Subject: Narrow cabinet to go beside our bathroom mirror

Hello,

We sell bathroom furniture and want a narrow wall cabinet with a glass door and a mirrored back, for toiletries. It hangs directly to the right of our 700 mm tall wall mirror, so its top and bottom must line up with the mirror's within 2 mm. We can give it 300 mm of wall width, and it may stand out 170 mm from the wall when shut. The wall beyond it is free, so the door should hinge on the right.

Customers keep pump bottles up to 280 mm tall and 80 mm across, on at least two levels. An upper level must carry 5 kg and not darken the one below, and the bottom must carry 10 kg. At least 70 % of the door's front should be clear glass. Any shelf must stay put when knocked, yet come out for washing with the door in place.

The passage is tight, so nothing may stick out from the front. The door should stay open where it is left, and close quietly after a push. Glass must break safely. Expect steam and splashes every day.

One person fits it to a tiled wall, where drilled holes can be 3 mm off. It should weigh no more than 10 kg. The fixing must hold 50 kg in all, cabinet included, and a 100 N shove from below must not dislodge it.

We plan on 10,000 a year. The shop price is 149 euros, so it should leave the works for 45 euros or less. The look is warm wood with black accents.

Regards,
Product manager, bathroom furniture

**Design reasoning**

**What the bottles and the wall ask for**

The load cases are 50 N on a shelf, 100 N on the bottom, 490 N (50 kg) on the wall fixing and 100 N upwards. The cabinet weighs about 8.6 kg, or 84 N, so the upward shove exceeds its weight. Gravity alone will not keep it on the wall.

**1. One shelf, halfway up.** The inside is 650 mm high. One 8 mm shelf leaves 321 mm above and below. Two would leave (650 − 16) / 3 = 211 mm, too little for a 280 mm bottle.

**2. Depth is spent layer by layer.** From the front edge: 15 mm to the shelf, 90 mm of shelf, 6 mm of air, 4 mm of mirror, 1 mm of tape, 6 mm of back and a 5 mm recess for the wall fittings. That makes 127 mm. The door adds 2 + 20 mm and the air gap at the wall 2 mm, so the face stands 151 mm out.

**3. A faced-board box.** Solid wood would move in steam and strain the 45 euro aim. I use 15 mm melamine-faced MDF with a 1 mm ABS band on every open edge. The standard cam fitting needs a bore 12 mm deep, which would go right through 12 mm board. Top and bottom are two identical boards, one turned over. The sides run 10 mm past them. Under the bottom, this recess hides the lock fitting and lets a fingertip reach up behind the lowest 9 mm of the door. That replaces a knob.

**Getting 70 % glass out of a narrow door**

**4. A 20 mm aluminium frame.** A wooden frame with ordinary 35 mm hinge cups needs stiles of about 43 mm (3 mm edge, 35 mm cup, 5 mm beyond). Even at the full 300 mm width, with 20 mm rails, matching stiles leave only 67 % glass. A frameless 6 mm pane weighs 2.7 kg, no less than the framed door's 2.6 kg, has bare edges and needs hinges that grip or pierce it. The 20 mm frame shows 218 × 658 mm of a 258 × 698 mm door, or 80 %. One 6063 extrusion makes all four members, so one die serves the cost aim.

**5. Thin glass.** Pane and mirror are 4 mm. At 6 mm they would add 1.5 kg and bring the cabinet to about 10.1 kg. The pane is toughened, and the mirror has a safety backing. A soft gasket laps the pane by 5.5 mm, and its bead bears on the channel's floor, so the pane braces the frame.

**6. Corners without welding.** A steel key slides into each mitred corner and takes one countersunk M3 screw per leg. It is tapped 0.2 mm nearer the corner than the holes in the frame, so the screws draw the mitre shut.

**7. Bought soft-close hinges for narrow frames.** Their heads sit in notches in the hinge stile. At 96 degrees the stile stands 110.6 mm from the cabinet's middle at its nearest point. The shelf's end is at 109.5 mm, so the shelf slides out past the open door. Two 2 mm bumpers stop the shut door.

**A shelf that is held but comes out**

**8. Toughened glass in four screw clamps.** Glass lets the light down. Loose pins would be cheaper, but would not hold it when knocked. With 50 N at the middle of the 209 mm between supports, the stress is 50 × 209 / 4 / 960 mm³ = 2.7 MPa. The 8 mm glass is stiffer than strength requires. Each clamp holds it between a soft pad and the flat head of a nylon screw. That is only friction, and a hard knock could drive the shelf 6 mm back into the mirror. So two soft stops, 5 mm thick, sit on the mirror behind the shelf, where the tape backs the glass.

**Hanging it on holes that are 3 mm off**

**9. Hanger, slotted rail and lock.** Keyholes in the sides would pass every drilling error on to the cabinet. A bevelled board cleat could take up errors, but needs about 15 mm behind the back, where metal fits in 7 mm. So a 2 mm aluminium bar across the sides' rear edges drops 12 mm behind the lip of a wall rail. The rail has one flat and one upright slot. Two holes that are each 3 mm off in opposite directions differ by 6 mm, so each slot gives its screw 6.35 mm either way along its length. The flat slot's hole sets the rail's height, and at 3 mm off it would miss the 2 mm allowed at the mirror. So the bar stands on a self-adhesive 2 mm packing strip, which the fitter can leave out or double with a second one from the box. That leaves at most 3 + 0.35 − 2 = 1.35 mm. A bracket below takes a screw up into the bottom, so the cabinet can neither lift off nor swing.

If all 490 N acted at the front edge, 129 mm from the wall, the rail's lip would have to hold 490 × 129 / 560 = 113 N outwards. Half of that acts at each end of the rail, 22.5 mm from the hanger's screws, and bends the hanger with 56.5 × 22.5 / 25.4 mm³ = 50 MPa. With as much again allowed for twist, the hanger then sees roughly 100 MPa, against a yield of about 170 MPa. The rail's leg, counting only 40 mm of it at the flat slot, sees 56.5 × 23 / 15 mm³ = 87 MPa.

**How each family is made**

- **Sides, top and bottom:** sawn, then grooved and bored on a router. This asks for stock drill sizes and for groove ends that may stay round. The back is sawn as a plain rectangle.
- **Edge bands and gaskets:** extruded and cut to length. The rear bands are also drilled for the hanger's screws.
- **Frame members:** extruded, mitred, drilled and powder coated. The hinge stile is also notched and tapped.
- **Hanger, rail and bracket:** sawn from flat bar, a Z extrusion and angle, 2 mm thick but for the rail's 3 mm ledge, then drilled or slotted and tumbled.
- **Shelf clamps:** zinc die castings with 1 degree of draft, tapped and chrome plated. At 40,000 a year they can carry a die.
- **Corner keys:** blanked from steel strip, tapped and zinc plated.
- **Bought:** glass, mirror, hinges, cam fittings, dowels, screws, plugs, pads, bumpers, shelf stops, packing strips and tape.

**Order of assembly**

1. Band the boards; fit cam bolts and dowels to the sides.
2. Tape the mirror to the back and stick the two shelf stops to the mirror.
3. Push top and bottom on to the left side, slide in the back, add the right side and lock the cams.
4. Screw on the hanger and the clamps; fit the clamp screws and pads.
5. Put the gaskets on the pane and press on the stiles, then the rails with their keys. Screw the corners and add the bumpers.
6. Fit hinges and door.
7. On site, screw the rail to the wall and level it. Measure from its ledge up to the line of the mirror's top: below 117 mm lay in no packing strip, up to 119 mm one, above that two. Hang the cabinet once to mark the underside of its bottom, lift it off, drill the bracket's hole 38 mm above the mark and set the bracket to the mark.
8. Hang it again, drive the lock screw, slide in the shelf and tighten its clamps.

**Check against the brief**

- Height: met, 700 mm.
- Lining up with the mirror within 2 mm: at most 1.35 mm off as hung, with the packing strips, but not yet shown under load. The upright slot holds its end of the rail by friction alone, so a test must show that it does not slip under 490 N. If it slips, the rail needs a further screw in a round hole, drilled into the wall after levelling.
- Width: met, 260 mm shut. The open door reaches 27 mm past the right side, over the free wall.
- Depth: met, 151 mm from the wall.
- Mass: about 8.6 kg by estimate; to be weighed.
- Bottles: met, with 321 mm of height, 315 mm under the clamps, and a 90 mm deep shelf.
- Clear glass: met, 80 %. The shelf is glass too, so light reaches the lower level.
- Shelf load: 2.7 MPa in the glass; clamps and shelf to be tested.
- 10 kg on the bottom: to be tested at the cam joints.
- 50 kg on the wall: the metal parts hold by calculation; screws in the board and plugs in the wall to be tested.
- 100 N from below: the bracket's metal holds. At the front edge, the shove also pulls the bottom away from the wall with 100 × 107 / 610 = 18 N. Even with the cabinet's weight ignored, the bracket's slotted leg then sees (100 × 21 + 18 × 39) / 23 mm³ = 122 MPa, against a yield of about 170 MPa. If its wall screw slips, the slot lets the cabinet rise 6.7 mm at most, and even on two packing strips the hook is 10 mm deep. To be tested.
- Holes 3 mm off: met. The slots take up 6.35 mm between one hole and the next, where two holes off in opposite directions need 6 mm, and the packing strips correct the height. The bracket's slot gives only 3.35 mm either way, which is enough because its hole is drilled from the cabinet's mark.
- Shelf out with the door on: met, with 1.1 mm to spare as the hinges are set. With the door adjusted 2 mm towards the shelf, the glass must first be pushed at least 0.9 mm to the left, where it has 1.5 mm of room.
- Shelf staying put when knocked: held by friction; to be tested. If it slips back, the soft stops catch it after 1 mm, before it reaches the mirror.
- Smooth front, hinges on the right, wood look with black: met.
- Staying open and quiet closing: left to the bought hinge; to be tested.
- Safe breakage: met, with toughened or safety-backed glass throughout.
- Steam and splashes, and fitting by one person: to be tested.
- 10,000 a year: met, as every process above suits it.
- 45 euros: not costed; parts, labour and packaging must be priced for 10,000 a year before release. The shared frame section, identical top and bottom, faced board and bought hinges serve it.

Weak spots I accept:

- The last 0.6 mm or so of the hinges' 2 mm depth adjustment towards the cabinet is unusable, because the head would touch the side's front edge.
- The hanger's screws pass 1.75 mm from the back's groove.
- Pressing the frame on to the thickest glass may take some 250 N.
- The fitter has to hang the cabinet twice.

design.py (build123d, millimetres) builds the pieces and their assembly, and ends with product, the parts list, where each made piece names the folder of its shop programs. Its other words: bodies: what moves as one, the first standing still; joins: how the copies of a body hold; joints: a tree, each at 0 in the pose drawn; holds_by: the pair that keeps a setting, or hand, or load; stops: copies that meet at the end of a range; loops: pins that close a linkage; order: each copy with the way it comes from, and how far; show: about six seconds of the product at work; stands: false if it is held, hung or bolted down; mounted: what a wall, door or bench holds; carries: the load of its use; yearly: how many are made in a year; spec: the ratings, loads, sizes and flows of such a product.

FILE: design.py
"""Wall cabinet with a mirrored back, a glass shelf and an aluminium-framed glass door."""

from math import acos, degrees, radians, tan

from build123d import *


# Carcase: x = 0 in the middle, y = 0 at the front edges
WIDTH, HEIGHT, DEPTH = 260, 700, 127
BOARD = 15
BAND = 1  # thickness of the band that seals every open edge
# The bands are run from a wider coil and trimmed flush on the board; they are drawn and cut at their finished size
CORE_DEPTH = DEPTH - 2 * BAND
HORN = 10  # the sides run past the top and the bottom
INSIDE = WIDTH - 2 * BOARD
DECK_Z = HEIGHT / 2 - HORN - BOARD / 2  # from mid-height to the middle of the top or bottom
OPENING = 2 * DECK_Z - BOARD
ROWS = (28, 92)  # cams and shelf clamps, 64 apart in the 32 mm system
MIDDLE_ROW = sum(ROWS) / 2
CAM_D, CAM_DEPTH, CAM_SET = 15, 12, 34  # standard 15 mm cam fitting, 34 mm drilling distance
BOLT_HOLE, BOLT_THREAD = 8, 11
SYSTEM_HOLE = 5  # of the 32 mm system, for cam bolts and Euro screws
DOWEL_D, DOWEL_LENGTH, DOWEL_IN_SIDE = 8, 30, 10
PILOT, BORE_DEPTH = 2.5, 12  # for 3.5 mm screws; depth of pilots and of all holes in the sides' faces
BACK, BACK_Y = 6, 116  # thickness and front face of the back
GROOVE, GROOVE_DEPTH, BACK_LAP = 6.4, 4, 3.5
GROOVE_Y = BACK_Y + BACK - GROOVE / 2  # the back bears on the groove's rear flank
MIRROR, MIRROR_ROOM = 4, 1.5  # thickness and room at its edges
TAPE, TAPE_WIDTH, TAPE_LENGTH, TAPE_X = 1, 25, 600, 50

# Wall fixing: the hanger spans the sides' rear edges and drops into a levelled rail; a screw up through the lock bracket keeps it there.
FLAT = 2  # thickness of all three, which is the air gap to the wall
HANGER_Z = HEIGHT - 116  # of its lower edge
HANGER_LENGTH, HANGER_WIDTH, HANGER_HOLE = WIDTH - 1, 38.1, 4.5
HANGER_SCREWS = (HANGER_WIDTH / 2 - 12, HANGER_WIDTH / 2 + 12)  # above that edge
EDGE_PILOT_DEPTH = 28
RAIL_LENGTH, RAIL_LEG, LEDGE = 200, 28, 3
HOOK, HOOK_PLAY, HOOK_FLARE = 14, 0.4, 1.5  # the rail's lip and its lead-in
PACKING = 2  # strip under the hanger; with none or two, the cabinet hangs 2 mm lower or higher
BRACKET_LEG, BRACKET_FOOT, BRACKET_WIDTH = 50.8, 31.75, 40
LOCK_SET = 22  # from the wall to the lock screw
LOCK_Y = DEPTH + FLAT - LOCK_SET  # top and bottom are bored alike, so both have its pilot
SLOT, RAIL_TRAVEL, BRACKET_TRAVEL = 5.5, 12, 6  # the rail takes up two plugs that are off in opposite directions
RAIL_SLOTS = [(-80, -16, 0), (80, -16, 90)]  # x, z, angle: one takes up the plugs' spacing, one levels the rail
BRACKET_SLOTS = [(0, 40, 90)]
WALL_SCREW, WALL_SCREW_LENGTH, PLUG_D, PLUG_LENGTH = 4.8, 50, 8, 40

# Shelf and its clamps; their zero is the middle of the glass
SHELF, SHELF_DEPTH, SHELF_ROOM = 8, 90, 5.5
SHELF_STOP = 5  # thickness of the soft stops on the mirror, 1 mm behind the shelf
SHELF_LENGTH = INSIDE - 2 * SHELF_ROOM
CLAMP_REACH, CLAMP_WIDTH, CLAMP_WEB = 16, 16, 4
CLAMP_TOP, CLAMP_BOTTOM = 7.7, -9.5
JAW_TOP, JAW_BOTTOM = 4.7, -6.3  # with the screw backed off, the thickest glass slides in clear of the pad
CLAMP_SCREW_X, PAD, DRAFT = 10.5, 1, 1
DISC_D, DISC = 10, 1.2  # the clamp screw's flat head, on which the glass lies
CLAMP_SCREW_LENGTH = 4  # under that head

# Door: x from its hinge edge, y from its back face forward, z from mid-height
REVEAL, DOOR_GAP, OPEN = 1, 2, 96
DOOR_WIDTH, DOOR_HEIGHT = WIDTH - 2 * REVEAL, HEIGHT - 2 * REVEAL
PROFILE = 20
WALL, BACK_WALL, WEB, SCREW_WEB = 1.6, 2.2, 1.6, 3.2  # the web is thicker where it is tapped
PANE, PANE_LAP, PANE_ROOM = 4, 5.5, 1.5
CHANNEL, CHANNEL_DEPTH = 6.6, PANE_LAP + PANE_ROOM
GASKET, GASKET_TOE = 0.8, 0.2  # its wall, and how far its legs lean in to cling to the pane
FIN, FIN_SWEEP, FIN_FOLD = 0.4, 1.2, 0.25  # a swept fin on each leg folds as the channel goes on
BEAD, BEAD_SQUEEZE = 1.2, 0.1  # a bead on its back bears on the channel's floor, so that the pane braces the frame
PANE_Y = PROFILE - WALL - CHANNEL / 2
WEB_Y = PROFILE - WALL - CHANNEL - WEB
PANE_WIDTH, PANE_HEIGHT = (size - 2 * (PROFILE - PANE_LAP) for size in (DOOR_WIDTH, DOOR_HEIGHT))
LONG_GASKET, SHORT_GASKET = PANE_HEIGHT, PANE_WIDTH - 2 * PANE_LAP - 1
KEY_T, KEY_PLAY, KEY_LEG, KEY_R = 3.42, 0.3, 50, 2
KEY_WIDTH = PROFILE - 2 * WALL - KEY_PLAY
KEY_SEAT, RIB, RIB_REACH = 13, 1.4, 1.5  # the key slides between a raised seat on the back wall and two ribs
RELIEF, RELIEF_LENGTH = 1.2, 5  # the key's inside corner clears the mitre
KEY_SCREW = 22  # from the corner
DRAW = 0.2  # the key is tapped so much nearer the corner, and the screws' cones draw the mitre shut
KEY_HOLES = ((PROFILE / 2, KEY_SCREW - DRAW), (KEY_SCREW - DRAW, PROFILE / 2))
BUMPER_SET = 9  # from both edges of the door

# Screws: thread, clearance hole, countersink, and the head's rim
M3, M3_CLEAR, M3_HEAD, M3_RIM = 3, 3.4, 6.3, 5.5  # ISO 7046
M3_COARSE = 3.6  # ISO 273, leaves room for the draw
M4 = 4
WOOD, WOOD_CLEAR, WOOD_HEAD = 3.5, 3.8, 7
EURO, EURO_LENGTH = 6.3, 13

# Hinges: x inward from the side's inner face, y forward from its front edge
HINGE_Z = (-240, 240)  # from mid-height
PLATE_SET, PLATE_PITCH, PLATE_T = 37, 32, 2  # mounting plate of the 32 mm system
SADDLE, SADDLE_SET = (7, 46, 14), 44  # the arm clips over it
ARM_WIDTH, ARM_SHEET, ARM_LENGTH = 17, 1.2, 73
LINK_WIDTH, PIN, PIN_HOLE = 14.2, 2.5, 2.6
HEAD_LENGTH, HEAD_GAP, HEAD_PROUD = 40, 15, 0.6
HEAD_SCREW_X, HEAD_SCREW_PITCH = 9, 28
NOTCH_X, NOTCH_LENGTH, NOTCH_R = 2.1, HEAD_LENGTH + 0.6, 2.5  # round corners from the cutter
OUTER_ON_ARM, INNER_ON_ARM = Vector(16, 6), Vector(4.6, -14.5)  # pins of the two links
OUTER_ON_DOOR, INNER_ON_DOOR = Vector(10.6, 5.1), Vector(4.7, 2)
SHUT_AT = Vector(REVEAL - BOARD, DOOR_GAP)
OUTER_SHUT = SHUT_AT + OUTER_ON_DOOR - OUTER_ON_ARM
INNER_SHUT = SHUT_AT + INNER_ON_DOOR - INNER_ON_ARM

ON_BASE = (Align.CENTER, Align.CENTER, Align.MIN)
HANGING = (Align.CENTER, Align.CENTER, Align.MAX)


def heading(vector):
    return Vector(1, 0).get_signed_angle(vector, Vector(0, 0, 1))


def open_links():
    """Both links of the four-bar, as vectors from the arm, with the door fully open."""
    span = INNER_ON_ARM - OUTER_ON_ARM - (INNER_ON_DOOR - OUTER_ON_DOOR).rotate(Axis.Z, OPEN)
    a, b, c = OUTER_SHUT.length, INNER_SHUT.length, span.length
    outer = (span * a / c).rotate(Axis.Z, -degrees(acos((a * a + c * c - b * b) / (2 * a * c))))
    return outer, outer - span


OUTER_OPEN, INNER_OPEN = open_links()
OPEN_AT = OUTER_ON_ARM + OUTER_OPEN - OUTER_ON_DOOR.rotate(Axis.Z, OPEN)
SWING = OPEN + OUTER_SHUT.get_angle(OUTER_OPEN)  # of the door on the outer link


def side_holes(hinged):
    """Centres (y, z) of the holes in a side, by diameter."""
    system = [(y, z) for z in (-DECK_Z, DECK_Z) for y in ROWS]
    if hinged:
        system += [(PLATE_SET, z + s * PLATE_PITCH / 2) for z in HINGE_Z for s in (-1, 1)]
    return {DOWEL_D: [(MIDDLE_ROW, z) for z in (-DECK_Z, DECK_Z)], SYSTEM_HOLE: system, PILOT: [(y, 0) for y in ROWS]}


EDGE_PILOTS = [HANGER_Z + z - HEIGHT / 2 for z in HANGER_SCREWS]  # in the rear edge, from mid-height


def side(inward, hinged):
    """A side with its inner face at x = 0, looking along x * inward."""
    face = Plane((0, 0, 0), x_dir=(0, 1, 0), z_dir=(inward, 0, 0))
    with BuildPart() as board:
        with BuildSketch(face):
            with Locations((BAND, 0)):
                Rectangle(CORE_DEPTH, HEIGHT - 2 * BAND, align=(Align.MIN, Align.CENTER))
        extrude(amount=-BOARD)
        with BuildSketch(face):
            with Locations((GROOVE_Y, 0)):
                SlotCenterToCenter(OPENING + 2 * GROOVE_DEPTH, GROOVE, rotation=90)
        extrude(amount=-GROOVE_DEPTH, mode=Mode.SUBTRACT)
        for diameter, centres in side_holes(hinged).items():
            with BuildSketch(face):
                with Locations(*centres):
                    Circle(diameter / 2)
            extrude(amount=-BORE_DEPTH, mode=Mode.SUBTRACT)
        with Locations(Plane.ZX.offset(DEPTH - BAND)):
            with Locations(*[(z, -inward * BOARD / 2) for z in EDGE_PILOTS]):
                Hole(PILOT / 2, EDGE_PILOT_DEPTH)
    return board.part


def make_left_side():
    return side(1, hinged=False)


def make_right_side():
    return side(-1, hinged=True)


CAMS = [(s * (INSIDE / 2 - CAM_SET), y) for s in (-1, 1) for y in ROWS]
DOWEL_HOLE_DEPTH = DOWEL_LENGTH - DOWEL_IN_SIDE + 1


def make_deck():
    """The top; turned over, the bottom."""
    with BuildPart() as deck:
        with Locations((0, BAND)):
            Box(INSIDE, CORE_DEPTH, BOARD, align=(Align.CENTER, Align.MIN, Align.CENTER))
        with Locations((0, GROOVE_Y, -BOARD / 2)):
            Box(INSIDE, GROOVE, GROOVE_DEPTH, align=ON_BASE, mode=Mode.SUBTRACT)
        with Locations(*[(x, y, BOARD / 2) for x, y in CAMS]):
            Hole(CAM_D / 2, CAM_DEPTH)
        with Locations((0, LOCK_Y, BOARD / 2)):
            Hole(PILOT / 2, BORE_DEPTH)
        for s in (-1, 1):
            with Locations(Plane((s * INSIDE / 2, 0, 0), x_dir=(0, 1, 0), z_dir=(s, 0, 0))):
                with Locations(*[(y, 0) for y in ROWS]):
                    Hole(BOLT_HOLE / 2, CAM_SET)
                with Locations((MIDDLE_ROW, 0)):
                    Hole(DOWEL_D / 2, DOWEL_HOLE_DEPTH)
    return deck.part


def band(length):
    with BuildPart() as strip:
        Box(BOARD, BAND, length, align=(Align.CENTER, Align.MIN, Align.CENTER))
    return strip.part


def make_side_band():
    return band(HEIGHT)


def make_rear_band():
    with BuildPart() as strip:
        add(band(HEIGHT))
        with Locations(Plane.ZX.offset(BAND)):
            with Locations(*[(z, 0) for z in EDGE_PILOTS]):
                Hole(HANGER_HOLE / 2)
    return strip.part


def make_end_band():
    return band(CORE_DEPTH)


def make_deck_band():
    return band(INSIDE)


BACK_WIDTH, BACK_HEIGHT = INSIDE + 2 * BACK_LAP, OPENING + 2 * BACK_LAP


def make_back():
    """Lying with its mirror face at z = 0."""
    with BuildPart() as back:
        Box(BACK_WIDTH, BACK_HEIGHT, BACK, align=HANGING)
    return back.part


SIDE_X = [s * (WIDTH - BOARD) / 2 for s in (-1, 1)]
HANGER_HOLES = [(x, z) for x in SIDE_X for z in HANGER_SCREWS]


def make_hanger():
    """Like rail and bracket, it has its wall face at y = 0 and +y toward the room."""
    with BuildPart() as hanger:
        Box(HANGER_LENGTH, FLAT, HANGER_WIDTH, align=(Align.CENTER, Align.MIN, Align.MIN))
        with Locations(Plane.XZ):
            with Locations(*HANGER_HOLES):
                CounterSinkHole(HANGER_HOLE / 2, WOOD_HEAD / 2, counter_sink_angle=90)
    return hanger.part


def rail_section():
    """The wall rail's extrusion: x from the wall, y up from the ledge on which the hanger stands."""
    lip = FLAT + HOOK_PLAY
    with BuildSketch() as section:
        Polygon(
            (0, -RAIL_LEG), (FLAT, -RAIL_LEG), (FLAT, -LEDGE), (lip + FLAT, -LEDGE), (lip + FLAT, HOOK / 2),
            (lip + FLAT + HOOK_FLARE, HOOK), (lip + HOOK_FLARE, HOOK), (lip, HOOK / 2), (lip, 0), (0, 0),
            align=None,
        )
        fillet([corner for corner in section.vertices() if corner.Y != HOOK / 2], 0.4)
    return section.sketch


def wall_fitting(section, length, slots, travel):
    with BuildPart() as fitting:
        extrude(Plane.YZ * section, length / 2, both=True)
        with BuildSketch(Plane.XZ):
            for x, z, angle in slots:
                with Locations((x, z)):
                    SlotCenterToCenter(travel, SLOT, rotation=angle)
        extrude(amount=-FLAT, mode=Mode.SUBTRACT)
    return fitting.part


def make_wall_rail():
    return wall_fitting(rail_section(), RAIL_LENGTH, RAIL_SLOTS, RAIL_TRAVEL)


def make_lock_bracket():
    """An angle: its leg goes up behind the back, its foot under the bottom."""
    with BuildSketch() as angle:
        Rectangle(FLAT, BRACKET_LEG, align=Align.MIN)
        Rectangle(BRACKET_FOOT, FLAT, align=Align.MIN)
    with BuildPart() as bracket:
        add(wall_fitting(angle.sketch, BRACKET_WIDTH, BRACKET_SLOTS, BRACKET_TRAVEL))
        with Locations((0, LOCK_SET, FLAT)):
            Hole(WOOD_CLEAR / 2)
    return bracket.part


def clamp_casting():
    """The shelf clamp as it leaves the die, its back at x = 0."""
    taper = tan(radians(DRAFT))
    nose_x = CLAMP_REACH - CLAMP_WIDTH / 2
    with BuildPart() as casting:
        with BuildSketch(Plane.XY.offset(CLAMP_BOTTOM)):
            with BuildLine():
                flank = Line((0, CLAMP_WIDTH / 2), (nose_x, CLAMP_WIDTH / 2 - nose_x * taper))
                nose = TangentArc(flank @ 1, (nose_x, nose_x * taper - CLAMP_WIDTH / 2), tangent=flank % 1)
                Polyline(nose @ 1, (0, -CLAMP_WIDTH / 2), flank @ 0)
            make_face()
        extrude(amount=CLAMP_TOP - CLAMP_BOTTOM, dir=(0, 0, 1))
        end = CLAMP_REACH + 1
        outside, inside = end * taper, (end - CLAMP_WEB) * taper
        with BuildSketch(Plane.XZ):
            Polygon(
                (0, CLAMP_BOTTOM), (end, CLAMP_BOTTOM + outside), (end, JAW_BOTTOM - inside), (CLAMP_WEB, JAW_BOTTOM),
                (CLAMP_WEB, JAW_TOP), (end, JAW_TOP + inside), (end, CLAMP_TOP - outside), (0, CLAMP_TOP),
                align=None,
            )
        extrude(amount=CLAMP_WIDTH, both=True, mode=Mode.INTERSECT)
        fillet(casting.edges().filter_by(Axis.Y).group_by(Axis.X)[1], 0.5)
        jaws = casting.faces().sort_by(Axis.Z)
        fillet((jaws[0].edges() + jaws[-1].edges()).filter_by_position(Axis.X, 1, end), 1)
        with Locations(Plane.YZ.offset(CLAMP_WEB)):
            Cone(WOOD_CLEAR / 2, WOOD_HEAD / 2, (WOOD_HEAD - WOOD_CLEAR) / 2, align=HANGING, mode=Mode.SUBTRACT)
            Hole(WOOD_CLEAR / 2, CLAMP_WEB)
    return casting.part


def make_shelf_clamp():
    with BuildPart() as clamp:
        add(clamp_casting())
        with Locations((CLAMP_SCREW_X, 0, 0)):
            Cylinder(M4 / 2, -CLAMP_BOTTOM, align=HANGING, mode=Mode.SUBTRACT)
    return clamp.part


def frame_section():
    """The door's extrusion: x from its outer edge, y from its back face."""
    with BuildSketch() as section:
        RectangleRounded(PROFILE, PROFILE, 0.8, align=Align.MIN)
        with Locations((WALL, WALL)):
            RectangleRounded(PROFILE - 2 * WALL, WEB_Y - WALL, 0.4, align=Align.MIN, mode=Mode.SUBTRACT)
        with Locations((PROFILE / 2, 0)):
            RectangleRounded(KEY_SEAT, BACK_WALL, 0.4, align=(Align.CENTER, Align.MIN))
        with Locations((PROFILE / 2, BACK_WALL + KEY_T + KEY_PLAY + RIB / 2)), GridLocations(PROFILE - 2 * WALL, 0, 2, 1):
            RectangleRounded(2 * RIB_REACH, RIB, 0.4)
        with Locations((WALL, WEB_Y + SCREW_WEB)):
            RectangleRounded(PROFILE - CHANNEL_DEPTH - 2 * WALL, CHANNEL + WEB - SCREW_WEB, 0.4, align=Align.MIN, mode=Mode.SUBTRACT)
        with Locations((PROFILE - CHANNEL_DEPTH, WEB_Y + WEB)):
            RectangleRounded(PROFILE, CHANNEL, 0.4, align=Align.MIN, mode=Mode.SUBTRACT)
        fillet(section.vertices().group_by(Axis.X)[-1].sort_by(Axis.Y)[1:3], 0.5)  # the channel's mouth
    return section.sketch


def key_screws(length):
    """Centres (x, z) of the corner screws in the back of a frame member."""
    return [(PROFILE / 2, s * (length / 2 - KEY_SCREW)) for s in (-1, 1)]


def frame_member(length):
    with BuildPart() as member:
        extrude(frame_section(), length / 2, both=True)
        for s in (-1, 1):
            split(bisect_by=Plane((0, 0, s * length / 2), z_dir=(1, 0, s)), keep=Keep.BOTTOM)
        with Locations(Plane.XZ):
            with Locations(*key_screws(length)):
                CounterSinkHole(M3_COARSE / 2, M3_HEAD / 2, BACK_WALL, counter_sink_angle=90)
    return member.part


def make_door_rail():
    return frame_member(DOOR_WIDTH)


def make_free_stile():
    return frame_member(DOOR_HEIGHT)


HEAD_SCREWS = [(HEAD_SCREW_X, z + s * HEAD_SCREW_PITCH / 2) for z in HINGE_Z for s in (-1, 1)]


def make_hinge_stile():
    with BuildPart() as stile:
        add(frame_member(DOOR_HEIGHT))
        with BuildSketch(Plane.XZ):
            with Locations(*[(NOTCH_X, z) for z in HINGE_Z]):
                RectangleRounded(2 * PROFILE, NOTCH_LENGTH, NOTCH_R, align=(Align.MIN, Align.CENTER))
        extrude(amount=-WEB_Y, mode=Mode.SUBTRACT)
        with BuildSketch(Plane.XZ.offset(-WEB_Y)):
            with Locations(*HEAD_SCREWS):
                Circle(M3 / 2)
        extrude(amount=-SCREW_WEB, mode=Mode.SUBTRACT)
    return stile.part


KEY_OUT, KEY_IN = (PROFILE - KEY_WIDTH) / 2, (PROFILE + KEY_WIDTH) / 2
KEY_FLANK = [(KEY_LEG, KEY_OUT), (KEY_LEG, KEY_IN), (KEY_IN + RELIEF_LENGTH, KEY_IN)]
KEY_OUTLINE = [(KEY_OUT, KEY_OUT), *KEY_FLANK, (KEY_IN - RELIEF, KEY_IN - RELIEF), *[(y, x) for x, y in reversed(KEY_FLANK)]]


def make_corner_key():
    """Its origin is the outer corner of the frame."""
    with BuildPart() as key:
        with BuildSketch() as outline:
            Polygon(*KEY_OUTLINE, align=None)
            fillet(outline.vertices(), KEY_R)
            with Locations(*KEY_HOLES):
                Circle(M3 / 2, mode=Mode.SUBTRACT)
        extrude(amount=KEY_T)
    return key.part


def gasket_section():
    """A soft U, narrower than the channel but for its fins; the pane's edge lies at x = 0."""
    inner, outer, tip, root = PANE / 2, PANE / 2 + GASKET, CHANNEL / 2 + FIN_FOLD, PANE_LAP / 2
    with BuildSketch() as section:
        Polygon(
            (-GASKET, 0), (0, 0), (0, inner), (root, inner), (PANE_LAP, inner - GASKET_TOE), (PANE_LAP, outer - GASKET_TOE),
            (root, outer), (root + FIN_SWEEP, tip), (root + FIN_SWEEP - 2 * FIN, tip), (root - 2 * FIN, outer), (-GASKET / 2, outer),
            (-GASKET, outer - GASKET / 2),
            align=None,
        )
        mirror(about=Plane.XZ)
        with Locations((BEAD / 2 - PANE_ROOM - BEAD_SQUEEZE, 0)):
            Circle(BEAD / 2)
    return section.sketch


def gasket(length):
    with BuildPart() as strip:
        extrude(gasket_section(), length / 2, both=True)
    return strip.part


def make_long_gasket():
    return gasket(LONG_GASKET)


def make_short_gasket():
    return gasket(SHORT_GASKET)


# Bought parts


def slab(x, y, z, edge=0):
    """Glass with ground edges, or tape."""
    with BuildPart() as sheet:
        Box(x, y, z)
        if edge:
            chamfer(sheet.edges(), edge)
    return sheet.part


def turned(*outline, recess=0):
    """A round part from its (r, z) outline, with a cross recess in its upper end."""
    with BuildPart() as part:
        with BuildSketch(Plane.XZ):
            Polygon((0, outline[0][1]), *outline, (0, outline[-1][1]), align=None)
        revolve(axis=Axis.Z)
        if recess:
            with BuildSketch(Plane.XY.offset(outline[-1][1])):
                Rectangle(recess, recess / 4)
                Rectangle(recess / 4, recess)
            extrude(amount=-recess / 3, mode=Mode.SUBTRACT)
    return part.part


def machine_screw(d, head, rim, length):
    return turned((d / 2, -length), (d / 2, (d - head) / 2), (rim / 2, (rim - head) / 2), (rim / 2, 0), recess=rim / 2)


def wood_screw(length):
    return turned((0.15, -length), (WOOD / 2, 1.2 * WOOD - length), (WOOD / 2, (WOOD - WOOD_HEAD) / 2), (WOOD_HEAD / 2, 0), recess=WOOD)


def make_plate_screw():
    return turned((2.4, -EURO_LENGTH), (EURO / 2, 1 - EURO_LENGTH), (EURO / 2, 0), (4.5, 0), (4.5, 1.4), (3.5, 2.2), recess=4.5)


def pan_screw(d, length):
    return turned((0.1 * d, -length), (d / 2, 0.8 * d - length), (d / 2, 0), (0.95 * d, 0), (0.95 * d, 0.45 * d), (0.6 * d, 0.83 * d), recess=d)

def make_clamp_screw():
    """Its flat head is at z = 0, its slot in the tip. Being nylon, it gives way at about 0.3 Nm, before the clamp does."""
    end = -DISC - CLAMP_SCREW_LENGTH
    with BuildPart() as screw:
        add(turned((M4 / 2, end), (M4 / 2, -DISC), (DISC_D / 2, -DISC), (DISC_D / 2, 0)))
        with Locations((0, 0, end)):
            Box(M4, 0.8, 1.2, align=ON_BASE, mode=Mode.SUBTRACT)
    return screw.part


def make_wall_plug():
    with BuildPart() as plug:
        Cylinder(PLUG_D / 2, PLUG_LENGTH, align=HANGING)
        Hole(0.75 * WALL_SCREW / 2)
    return plug.part


CAM_HOOK = CAM_SET - 3  # from the side to the underside of the bolt's head


def make_cam_bolt():
    """Its shoulder is at z = 0."""
    return turned(
        (3, -BOLT_THREAD), (3, 0), (3.8, 0), (3.8, 24), (1.8, 26), (1.8, CAM_HOOK), (3.2, CAM_HOOK), (3.2, CAM_SET), recess=4
    )

def make_cam():
    """Its face is at z = 0; the bolt comes from -x."""
    with BuildPart() as cam:
        add(turned((CAM_D / 2 - 0.1, -CAM_DEPTH), (CAM_D / 2 - 0.1, 0), recess=7))
        with BuildSketch(Plane.XY.offset(-CAM_DEPTH)):
            Rectangle(2 * (CAM_SET - CAM_HOOK), 7)
            Rectangle(CAM_D, 3.8, align=(Align.MAX, Align.CENTER))
        extrude(amount=CAM_DEPTH - BOARD / 2 + 3.5, mode=Mode.SUBTRACT)
    return cam.part


def make_hinge_plate():
    with BuildPart() as plate:
        with BuildSketch(Plane.YZ):
            with Locations((-PLATE_SET, 0)):
                RectangleRounded(24, 56, 8)
        extrude(amount=PLATE_T + 1)
        with BuildSketch(Plane.YZ.offset(PLATE_T)):
            with Locations((-PLATE_SET, 0)):
                RectangleRounded(18, 50, 5)
        extrude(amount=1, mode=Mode.SUBTRACT)
        with BuildSketch(Plane.YZ):
            with Locations((-PLATE_SET, 0)), GridLocations(0, PLATE_PITCH, 1, 2):
                SlotCenterToCenter(4, EURO + 0.2, rotation=90)
        extrude(amount=PLATE_T, mode=Mode.SUBTRACT)
        with Locations((0, -SADDLE_SET)):
            Box(*SADDLE, align=(Align.MIN, Align.CENTER, Align.CENTER))
    return plate.part


def make_hinge_arm():
    """With its rivets and adjusting screws; spring and damper lie inside, undrawn."""
    with BuildPart() as arm:
        with BuildSketch() as cheek:
            Polygon((4, -ARM_LENGTH), (17.5, -ARM_LENGTH), (22, -6), (19.5, 10), (12, 10), (9.5, -1), (2, -5), (2, -17), (4, -19), align=None)
            fillet(cheek.vertices().filter_by_position(Axis.Y, -7, 10), 2.5)
        extrude(amount=ARM_WIDTH / 2, both=True)
        fillet([edge for edge in arm.edges().filter_by(Plane.XY) if edge.center().X > 15], 0.8)
        with BuildSketch():
            Polygon((0, -18), (19.8, -18), (20.7, -6), (18.8, 6), (22, 11), (0, 11), align=None)
        extrude(amount=ARM_WIDTH / 2 - ARM_SHEET, both=True, mode=Mode.SUBTRACT)
        with Locations((0, -SADDLE_SET)):
            Box(*SADDLE, align=(Align.MIN, Align.CENTER, Align.CENTER), mode=Mode.SUBTRACT)
        with Locations(OUTER_ON_ARM, INNER_ON_ARM):
            Cylinder(PIN / 2, ARM_WIDTH + 1)
        with Locations((13, -20), (10, -50)):
            Cylinder(1.8, ARM_WIDTH + 1)
        for y, top in ((-29, 24), (-50, 20.5)):
            with Locations(Location((top, y, 0), (0, 90, 0))):
                add(turned((3, -6), (3, 0), recess=4))
        with BuildSketch(Plane.XZ.offset(ARM_LENGTH)):
            with Locations((10, 0)):
                Circle(4.5)
                Circle(3.5, mode=Mode.SUBTRACT)
        extrude(amount=-1, mode=Mode.SUBTRACT)
    return arm.part


def make_outer_link():
    """A channel; with the door open its edges stop against the head's inner pin."""
    length = OUTER_SHUT.length
    half = (INNER_ON_ARM + INNER_OPEN - OUTER_ON_ARM).cross(OUTER_OPEN).length / length - PIN / 2
    with BuildPart() as link:
        with BuildSketch():
            SlotCenterPoint((length / 2, 0), (0, 0), 2 * half)
        extrude(amount=LINK_WIDTH / 2, both=True)
        with BuildSketch():
            Polygon((-5, ARM_SHEET - half), (length - 3, ARM_SHEET - half), (length - 3, -5), (length + 5, -5), (length + 5, 5), (-5, 5), align=None)
        extrude(amount=LINK_WIDTH / 2 - ARM_SHEET, both=True, mode=Mode.SUBTRACT)
        with Locations((0, 0), (length, 0)):
            Cylinder(PIN_HOLE / 2, LINK_WIDTH, mode=Mode.SUBTRACT)
    return link.part


def make_inner_link():
    """Bowed to pass the side's front edge."""
    length = INNER_SHUT.length
    with BuildPart() as link:
        with BuildSketch():
            with BuildLine(mode=Mode.PRIVATE):
                bow = SagittaArc((0, 0), (length, 0), -8.5)
            SlotArc(bow, 2)
            with Locations((0, 0), (length, 0)):
                Circle(2.2)
                Circle(PIN_HOLE / 2, mode=Mode.SUBTRACT)
        extrude(amount=LINK_WIDTH / 2 - ARM_SHEET - 0.2, both=True)
    return link.part


def make_hinge_head():
    """Two blocks on a floor, with two pins between them; in the door's coordinates."""
    face = Plane.XZ.offset(HEAD_PROUD)
    with BuildPart() as head:
        with BuildSketch(face) as outline:
            with Locations((NOTCH_X + 0.3, 0)):
                Rectangle(PROFILE - NOTCH_X, HEAD_LENGTH, align=(Align.MIN, Align.CENTER))
            fillet(outline.vertices().group_by(Axis.X)[0], NOTCH_R)
        extrude(amount=-WEB_Y - HEAD_PROUD)
        with Locations((0, WEB_Y - 1.5)):
            Box(2 * PROFILE + 1, PROFILE, HEAD_GAP, align=(Align.CENTER, Align.MAX, Align.CENTER), mode=Mode.SUBTRACT)
        with Locations(OUTER_ON_DOOR, INNER_ON_DOOR):
            Cylinder(PIN / 2, HEAD_GAP)
        with Locations(face), Locations((HEAD_SCREW_X, 0)), GridLocations(0, HEAD_SCREW_PITCH, 1, 2):
            CounterSinkHole(M3_CLEAR / 2, M3_HEAD / 2, counter_sink_angle=90)
    return head.part


# Places
MID = Pos(0, 0, HEIGHT / 2)
DECKS = [MID * Rot(0, turn, 0) * Pos(0, 0, DECK_Z) for turn in (180, 0)]
ENDS = [  # on the sides' inner faces, z pointing into the top or bottom: left, left, right, right
    Plane((s * INSIDE / 2, 0, HEIGHT / 2 + z), x_dir=(0, 1, 0), z_dir=(-s, 0, 0)).location for s in (-1, 1) for z in (-DECK_Z, DECK_Z)
]
CLAMPS = [MID * Pos(s * INSIDE / 2, y, 0) * Rot(0, 0, 90 + s * 90) for s in (-1, 1) for y in ROWS]
BACK_FACE = MID * Pos(0, BACK_Y, 0) * Rot(90, 0, 0)
HANGER, RAIL, BRACKET = (Pos(0, DEPTH + FLAT, z) * Rot(0, 0, 180) for z in (HANGER_Z, HANGER_Z - PACKING, HORN - FLAT))
WALL_HOLES = [  # on the wall, z pointing into the room
    place * Pos(x, 0, z) * Rot(-90, 0, 0) for place, slots in ((RAIL, RAIL_SLOTS), (BRACKET, BRACKET_SLOTS)) for x, z, _ in slots
]
HINGE_LINE = MID * Pos(INSIDE / 2, 0, 0) * Rot(0, 0, 180)
HINGES = [HINGE_LINE * Pos(0, 0, z) for z in HINGE_Z]
DOOR = HINGE_LINE * Pos(OPEN_AT) * Rot(0, 0, OPEN)
DOOR_MIDDLE = DOOR * Pos(DOOR_WIDTH / 2, 0, 0)
STILES = [DOOR_MIDDLE * Rot(0, turn, 0) * Pos(-DOOR_WIDTH / 2, 0, 0) for turn in (0, 180)]
RAILS = [DOOR_MIDDLE * Rot(0, turn, 0) * Pos(-DOOR_HEIGHT / 2, 0, 0) for turn in (-90, 90)]
CORNERS = [  # on the door's back, z pointing out of it: both of the hinge stile, then both of the free stile
    stile * Pos(0, 0, z) * Rot(90, 0, turn) for stile in STILES for z, turn in ((-DOOR_HEIGHT / 2, 0), (DOOR_HEIGHT / 2, -90))
]
IN_CHANNEL = Pos(PROFILE - PANE_LAP, PANE_Y, 0)

if __name__ == "__main__":
    deck, side_band, rear_band, end_band, deck_band = make_deck(), make_side_band(), make_rear_band(), make_end_band(), make_deck_band()
    cam, cam_bolt, clamp, clamp_screw = make_cam(), make_cam_bolt(), make_shelf_clamp(), make_clamp_screw()
    rail, key, long_gasket, short_gasket = make_door_rail(), make_corner_key(), make_long_gasket(), make_short_gasket()
    plate, arm, outer_link, inner_link, head = make_hinge_plate(), make_hinge_arm(), make_outer_link(), make_inner_link(), make_hinge_head()
    dowel = turned((3, 0), (DOWEL_D / 2 - 0.05, 1), (DOWEL_D / 2 - 0.05, DOWEL_LENGTH - 1), (3, DOWEL_LENGTH))
    pad, bumper, shelf_stop = (turned((4.2, -thickness), (5, 0)) for thickness in (PAD, DOOR_GAP, SHELF_STOP))
    tape, plug = slab(TAPE_WIDTH, TAPE_LENGTH, TAPE), make_wall_plug()
    plate_screw, wall_screw = make_plate_screw(), pan_screw(WALL_SCREW, WALL_SCREW_LENGTH)
    key_screw, head_screw = machine_screw(M3, M3_HEAD, M3_RIM, 6), machine_screw(M3, M3_HEAD, M3_RIM, 16)
    short_screw, hanger_screw = wood_screw(15), wood_screw(30)
    assembly = Compound(children=[
        MID * Pos(-INSIDE / 2, 0, 0) * make_left_side(),  # Left side-1
        MID * Pos(INSIDE / 2, 0, 0) * make_right_side(),  # Right side-1
        *[place * deck for place in DECKS],  # Deck
        *[MID * Pos(x, 0, 0) * side_band for x in SIDE_X],  # Side band
        *[MID * Pos(x, DEPTH - BAND, 0) * rear_band for x in SIDE_X],  # Rear band
        *[Pos(x, DEPTH / 2, z) * Rot(90, 0, 0) * end_band for x in SIDE_X for z in (0, HEIGHT - BAND)],  # End band
        *[place * Pos(0, y, 0) * Rot(0, 90, 0) * deck_band for place in DECKS for y in (0, DEPTH - BAND)],  # Deck band
        *[end * Pos(MIDDLE_ROW, 0, -DOWEL_IN_SIDE) * dowel for end in ENDS],  # Dowel
        *[end * Pos(y, 0, 0) * cam_bolt for end in ENDS for y in ROWS],  # Cam bolt
        *[place * Pos(x, y, BOARD / 2) * Rot(0, 0, 180 if x > 0 else 0) * cam for place in DECKS for x, y in CAMS],  # Cam
        BACK_FACE * make_back(),  # Back-1
        HANGER * make_hanger(),  # Hanger-1
        *[HANGER * Pos(x, 0, z) * Rot(90, 0, 0) * hanger_screw for x, z in HANGER_HOLES],  # Hanger screw
        RAIL * make_wall_rail(),  # Wall rail-1
        RAIL * Pos(0, FLAT / 2, PACKING / 2) * slab(RAIL_LENGTH, FLAT, PACKING),  # Packing strip-1
        BRACKET * make_lock_bracket(),  # Lock bracket-1
        BRACKET * Pos(0, LOCK_SET, 0) * Rot(180, 0, 0) * pan_screw(WOOD, 13),  # Lock screw-1
        *[hole * Pos(0, 0, FLAT) * wall_screw for hole in WALL_HOLES],  # Wall screw
        *[hole * plug for hole in WALL_HOLES],  # Wall plug
        *[BACK_FACE * Pos(x, 0, TAPE / 2) * tape for x in (-TAPE_X, TAPE_X)],  # Mirror tape
        BACK_FACE * Pos(0, 0, TAPE + MIRROR / 2) * slab(INSIDE - 2 * MIRROR_ROOM, OPENING - 2 * MIRROR_ROOM, MIRROR, 0.3),  # Mirror-1
        *[BACK_FACE * Pos(x, 0, TAPE + MIRROR) * Rot(180, 0, 0) * shelf_stop for x in (-TAPE_X, TAPE_X)],  # Shelf stop
        *[place * clamp for place in CLAMPS],  # Shelf clamp
        *[place * Pos(CLAMP_WEB, 0, 0) * Rot(0, 90, 0) * short_screw for place in CLAMPS],  # Wood screw
        *[place * Pos(CLAMP_WEB, 0, JAW_TOP) * Rot(0, -DRAFT, 0) * Pos(CLAMP_SCREW_X - CLAMP_WEB, 0, 0) * pad for place in CLAMPS],  # Clamp pad
        *[place * Pos(CLAMP_SCREW_X, 0, -SHELF / 2) * clamp_screw for place in CLAMPS],  # Clamp screw
        MID * Pos(0, MIDDLE_ROW, 0) * slab(SHELF_LENGTH, SHELF_DEPTH, SHELF, 0.8),  # Shelf-1
        *[place * plate for place in HINGES],  # Hinge plate
        *[place * Pos(PLATE_T, -PLATE_SET, s * PLATE_PITCH / 2) * Rot(0, 90, 0) * plate_screw for place in HINGES for s in (-1, 1)],  # Plate screw
        *[place * arm for place in HINGES],  # Hinge arm
        *[place * Pos(OUTER_ON_ARM) * Rot(0, 0, heading(OUTER_OPEN)) * outer_link for place in HINGES],  # Outer link
        *[place * Pos(INNER_ON_ARM) * Rot(0, 0, heading(INNER_OPEN)) * inner_link for place in HINGES],  # Inner link
        *[DOOR * Pos(0, 0, z) * head for z in HINGE_Z],  # Hinge head
        *[DOOR * Pos(x, -HEAD_PROUD, z) * Rot(90, 0, 0) * head_screw for x, z in HEAD_SCREWS],  # Head screw
        STILES[0] * make_hinge_stile(),  # Hinge stile-1
        STILES[1] * make_free_stile(),  # Free stile-1
        *[place * rail for place in RAILS],  # Door rail
        *[corner * Pos(0, 0, -BACK_WALL - KEY_T) * key for corner in CORNERS],  # Corner key
        *[corner * Pos(x, y, DRAW) * key_screw for corner in CORNERS for x, y in KEY_HOLES],  # Corner screw
        *[place * IN_CHANNEL * long_gasket for place in STILES],  # Long gasket
        *[place * IN_CHANNEL * short_gasket for place in RAILS],  # Short gasket
        DOOR_MIDDLE * Pos(0, PANE_Y, 0) * slab(PANE_WIDTH, PANE, PANE_HEIGHT, 0.3),  # Pane-1
        *[corner * Pos(BUMPER_SET, BUMPER_SET, 0) * Rot(180, 0, 0) * bumper for corner in CORNERS[2:]],  # Bumper
    ])


def copies(name, *numbers):
    return [f"{name}-{n}" for n in numbers]


def every(name, count):
    return copies(name, *range(1, count + 1))


def made(folder, material, finish):
    return {"folder": folder, "material": material, "finish": finish}


def thread(d, pitch, start, end):
    return [{"male": True, "d": d, "pitch": pitch, "from": [0, 0, start], "to": [0, 0, end]}]


def screw(d, head, pitch, length):
    name = f"countersunk cross-recess screw ISO 7046 M{d} x {length}, class 8.8, with locking patch"
    return {"bought": name, "material": "steel", "finish": "zinc steel", "threads": thread(d, pitch, (d - head) / 2, -length)}


def hinge(finish, material="steel"):
    name = "soft-close concealed hinge for 20 mm aluminium frames, with spring, damper and mounting plate"
    return {"bought": name, "material": material, "finish": finish}


def pivot(place, point):
    return {"at": list((place * Pos(point)).position), "axis": [0, 0, 1]}


def door_way(x, y, z):
    return list(Vector(x, y, z).rotate(Axis.Z, 180 + OPEN))


def put(names, way, travel):
    return {"put": names, "from": way, "travel": travel}


RIGHT, LEFT, FRONT, REAR, ABOVE, BELOW = [1, 0, 0], [-1, 0, 0], [0, -1, 0], [0, 1, 0], [0, 0, 1], [0, 0, -1]
DOOR_BACK, HINGE_EDGE, FREE_EDGE = door_way(0, -1, 0), door_way(-1, 0, 0), door_way(1, 0, 0)
DECOR = "cherry"
ALLOY, POWDER_COAT = "aluminium 6063-T6", "#2f3034 paint"
CAM_FITTING = "cam fitting 15 x 12 with bolt 6 x 34"
HINGE_PARTS = ("Hinge plate", "Hinge arm", "Outer link", "Inner link", "Hinge head")


def side_steps(side_name, n, inward):
    return [
        {"put": [side_name]},
        put(copies("End band", 2 * n - 1), BELOW, 10),
        put(copies("End band", 2 * n), ABOVE, 10),
        put(copies("Side band", n), FRONT, 10),
        put(copies("Rear band", n), REAR, 10),
        put(copies("Dowel", 2 * n - 1, 2 * n) + copies("Cam bolt", *range(4 * n - 3, 4 * n + 1)), inward, 20),
    ]


def rail_steps(n, way, hinge_key, free_key):
    """A door rail takes both its keys, and is pressed edge-on over the pane while they enter the stiles."""
    return [
        {"group": f"rail {n}", "steps": [
            {"put": copies("Door rail", n)},
            put(copies("Corner key", hinge_key), HINGE_EDGE, KEY_LEG),
            put(copies("Corner key", free_key), FREE_EDGE, KEY_LEG),
        ]},
        put([f"@rail {n}"], way, KEY_LEG),
    ]


CABINET_STEPS = [
    *side_steps("Left side-1", 1, RIGHT),
    *[step for n in (1, 2) for step in (
        {"group": f"deck {n}", "steps": [
            {"put": [f"Deck-{n}"]}, put(copies("Deck band", 2 * n - 1), FRONT, 10), put(copies("Deck band", 2 * n), REAR, 10),
        ]},
        put([f"@deck {n}"], RIGHT, 40),
    )],
    {"group": "back", "steps": [
        {"put": ["Back-1"]}, put(every("Mirror tape", 2), FRONT, 10), put(["Mirror-1"], FRONT, 10), put(every("Shelf stop", 2), FRONT, 10),
    ]},
    put(["@back"], RIGHT, WIDTH),
    {"group": "right side", "steps": side_steps("Right side-1", 2, LEFT)},
    put(["@right side"], RIGHT, 40),
    # Each cam goes into its bore before the joint closes, and is then locked by half a turn
    put(copies("Cam", 1, 2, 3, 4), BELOW, 25),
    put(copies("Cam", 5, 6, 7, 8), ABOVE, 25),
    put(["Hanger-1"], REAR, 10),
    put(every("Hanger screw", 4), REAR, 35),
    put(copies("Shelf clamp", 1, 2), RIGHT, 20),
    put(copies("Shelf clamp", 3, 4), LEFT, 20),
    put(copies("Wood screw", 1, 2), RIGHT, 30),
    put(copies("Wood screw", 3, 4), LEFT, 30),
    {"put": copies("Clamp screw", 1, 2), "path": [[0, 0, CLAMP_SCREW_LENGTH + 1], [20, 0, 0]]},
    {"put": copies("Clamp screw", 3, 4), "path": [[0, 0, CLAMP_SCREW_LENGTH + 1], [-20, 0, 0]]},
    {"put": copies("Clamp pad", 1, 2), "path": [[0, 0, -2], [20, 0, 0]]},
    {"put": copies("Clamp pad", 3, 4), "path": [[0, 0, -2], [-20, 0, 0]]},
    # A fitter screws the plates to the side and the heads to the door, then clips the arms on
    *[put([f"{name}-{n}" for name in HINGE_PARTS], FRONT, 100) for n in (1, 2)],
    put(every("Plate screw", 4), LEFT, 20),
    {"group": "door", "steps": [
        {"put": ["Pane-1"]},
        put(["Long gasket-1"], HINGE_EDGE, 10),
        put(["Long gasket-2"], FREE_EDGE, 10),
        put(["Short gasket-1"], BELOW, 10),
        put(["Short gasket-2"], ABOVE, 10),
        put(["Hinge stile-1"], HINGE_EDGE, PROFILE),
        put(["Free stile-1"], FREE_EDGE, PROFILE),
        *rail_steps(1, BELOW, 1, 4),
        *rail_steps(2, ABOVE, 2, 3),
        put(every("Corner screw", 8), DOOR_BACK, 10),
        put(every("Bumper", 2), DOOR_BACK, 10),
    ]},
    put(["@door"], door_way(0, 1, 0), 20),
    put(every("Head screw", 4), DOOR_BACK, 20),
]

product = {
    "name": "Wall cabinet with mirrored back and glass door",
    "yearly": 10000,
    "pieces": {
        "Left side": made("left_side", "MDF", DECOR),
        "Right side": made("right_side", "MDF", DECOR),
        "Deck": made("deck", "MDF", DECOR),
        "Back": made("back", "MDF", DECOR),
        "Side band": made("side_band", "ABS", DECOR),
        "Rear band": made("rear_band", "ABS", DECOR),
        "End band": made("end_band", "ABS", DECOR),
        "Deck band": made("deck_band", "ABS", DECOR),
        "Hanger": made("hanger", ALLOY, "aluminium"),
        "Wall rail": made("wall_rail", ALLOY, "aluminium"),
        "Lock bracket": made("lock_bracket", ALLOY, "aluminium"),
        "Shelf clamp": made("shelf_clamp", "zinc", "chrome"),
        "Hinge stile": made("hinge_stile", ALLOY, POWDER_COAT),
        "Free stile": made("free_stile", ALLOY, POWDER_COAT),
        "Door rail": made("door_rail", ALLOY, POWDER_COAT),
        "Corner key": made("corner_key", "mild steel S235", "zinc steel"),
        "Long gasket": made("long_gasket", "TPE", "black rubber"),
        "Short gasket": made("short_gasket", "TPE", "black rubber"),
        "Mirror": {"bought": "safety-backed mirror glass 227 x 647 x 4", "material": "glass", "finish": "chrome"},  # silvered behind
        "Shelf": {"bought": f"toughened glass {SHELF_LENGTH:g} x {SHELF_DEPTH} x {SHELF}", "material": "glass", "finish": "clear green glass"},
        "Pane": {"bought": "toughened glass 229 x 669 x 4", "material": "glass", "finish": "clear"},
        "Mirror tape": {"bought": "double-sided mirror tape 25 x 1", "material": "foam", "finish": "white plastic"},
        "Dowel": {"bought": "fluted dowel 8 x 30", "material": "beech", "finish": "beech"},
        "Cam": {"bought": CAM_FITTING, "material": "zinc", "finish": "zinc"},
        "Cam bolt": {"bought": CAM_FITTING, "material": "steel", "finish": "zinc steel", "threads": thread(6, -2, 0, -BOLT_THREAD)},
        "Clamp pad": {"bought": "FOOT 10x1", "material": "rubber", "finish": "clear"},
        "Bumper": {"bought": "FOOT 10x2", "material": "rubber", "finish": "clear"},
        "Shelf stop": {"bought": "FOOT 10x5", "material": "rubber", "finish": "clear"},
        "Packing strip": {"bought": "self-adhesive packing strip 2 x 2 x 200", "material": "ABS", "finish": "grey plastic"},
        "Clamp screw": {"bought": "nylon pad screw M4 x 4 for glass clamps, with a 10 mm flat head and a slotted tip", "material": "PA6",
                        "finish": "clear", "threads": thread(M4, 0.7, -DISC, -DISC - CLAMP_SCREW_LENGTH)},
        "Wood screw": {"bought": "WOOD 3.5x15"},
        "Plate screw": {"bought": "pan-head Euro screw 6.3 x 13", "material": "steel", "finish": "nickel", "threads": thread(EURO, -2, 0, -EURO_LENGTH)},
        "Wall screw": {"bought": "TAPPING 4.8x50"},
        "Wall plug": {"bought": "wall plug 8 x 40", "material": "PA6", "finish": "grey plastic"},
        "Lock screw": {"bought": "TAPPING 3.5x13"},
        "Hanger screw": {"bought": "WOOD 3.5x30"},
        "Corner screw": screw(M3, M3_HEAD, 0.5, 6),
        "Head screw": screw(M3, M3_HEAD, 0.5, 16),
        **{name: hinge("blackened steel") for name in HINGE_PARTS[:-1]},
        "Hinge head": hinge("zinc", "zinc"),
    },

    "bodies": {
        "carcase": ["Left side-1"],
        "outer links": every("Outer link", 2),
        "inner links": every("Inner link", 2),
        "door": [
            "Hinge stile-1", "Free stile-1", "Pane-1", *every("Door rail", 2), *every("Corner key", 4), *every("Corner screw", 8),
            *every("Long gasket", 2), *every("Short gasket", 2), *every("Bumper", 2), *every("Hinge head", 2), *every("Head screw", 4),
        ],
    },
    "joins": [
        *[["Back-1", board, "glue"] for board in ("Left side-1", "Right side-1", "Deck-1", "Deck-2")],
        *[[name, board, "glue"] for n, board in ((1, "Left side-1"), (2, "Right side-1"))
          for name in [f"Side band-{n}", f"Rear band-{n}", *copies("End band", 2 * n - 1, 2 * n), *copies("Dowel", 2 * n - 1, 2 * n)]],
        *[[name, f"Deck-{n}", "glue"] for n in (1, 2) for name in copies("Deck band", 2 * n - 1, 2 * n) + copies("Dowel", n, n + 2)],
        *[[tape_name, other, "glue"] for tape_name in every("Mirror tape", 2) for other in ("Back-1", "Mirror-1")],
        *[[f"Clamp pad-{n}", f"Shelf clamp-{n}", "glue"] for n in range(1, 5)],
        *[[name, "Mirror-1", "glue"] for name in every("Shelf stop", 2)],
        ["Packing strip-1", "Wall rail-1", "glue"],
        *[[f"Bumper-{n}", member, "glue"] for n in (1, 2) for member in ("Free stile-1", f"Door rail-{3 - n}")],
        *[[name, "Pane-1", "clamp"] for name in every("Long gasket", 2) + every("Short gasket", 2)],
    ],

    "joints": [
        {"name": "outer link", "type": "hinge", "on": "carcase", "moves": "outer links", **pivot(HINGES[0], OUTER_ON_ARM)},
        {"name": "inner link", "type": "hinge", "on": "carcase", "moves": "inner links", **pivot(HINGES[0], INNER_ON_ARM)},
        # The door turns OPEN degrees on the carcase. The hinges' 2 mm of adjustment each way is drawn as set
        {"name": "door", "type": "hinge", "on": "outer links", "moves": "door", **pivot(DOOR * Pos(0, 0, HINGE_Z[0]), OUTER_ON_DOOR),
         "range": [-SWING, 0], "holds_by": ["Outer link-1", "Hinge head-1"]},
    ],
    "loops": [{"between": ["inner links", "door"], **pivot(DOOR * Pos(0, 0, HINGE_Z[0]), INNER_ON_DOOR)}],
    "stops": [
        {"joint": "door", "at": -SWING, "between": ["Bumper-1", "Side band-1"]},
        {"joint": "door", "at": 0, "between": ["Outer link-1", "Hinge head-1"]},
    ],
    "order": [
        {"group": "cabinet", "steps": CABINET_STEPS},
        {"put": every("Wall plug", 3)},  # on site, the bracket's hole is drilled only after a first hanging, which is not shown
        put(["Wall rail-1", "Lock bracket-1"], FRONT, 10),
        put(every("Wall screw", 3), FRONT, WALL_SCREW_LENGTH),
        put(["Packing strip-1"], ABOVE, HOOK + 1),
        {"put": ["@cabinet"], "path": [[0, 0, HOOK + 1], [0, -40, 0]]},
        put(["Lock screw-1"], BELOW, 20),
        put(["Shelf-1"], FRONT, DEPTH),  # through the open door; the clamp screws are then turned up against it
    ],
    "show": [
        {"move": {"door": -0.8 * SWING}, "seconds": 1.5}, {"move": {"door": -SWING}, "seconds": 2}, {"move": {"door": 0}, "seconds": 2.5},
    ],
    "carries": [  # shelf, bottom, and a proof load on the top; with its own weight, 50 kg on the hanger
        {"on": ["Shelf-1"], "newtons": 50}, {"on": ["Deck-1"], "newtons": 100}, {"on": ["Deck-2"], "newtons": 260},
    ],
    "stands": False,
    "mounted": every("Wall plug", 3),
    "spec": {
        "size": [None, None, HEIGHT],
        "loads": [{"on": "Deck-1", "newtons": 100, "way": ABOVE, "at": [0, ROWS[0], HORN]}],  # a shove from below must not unhook it
    },
}
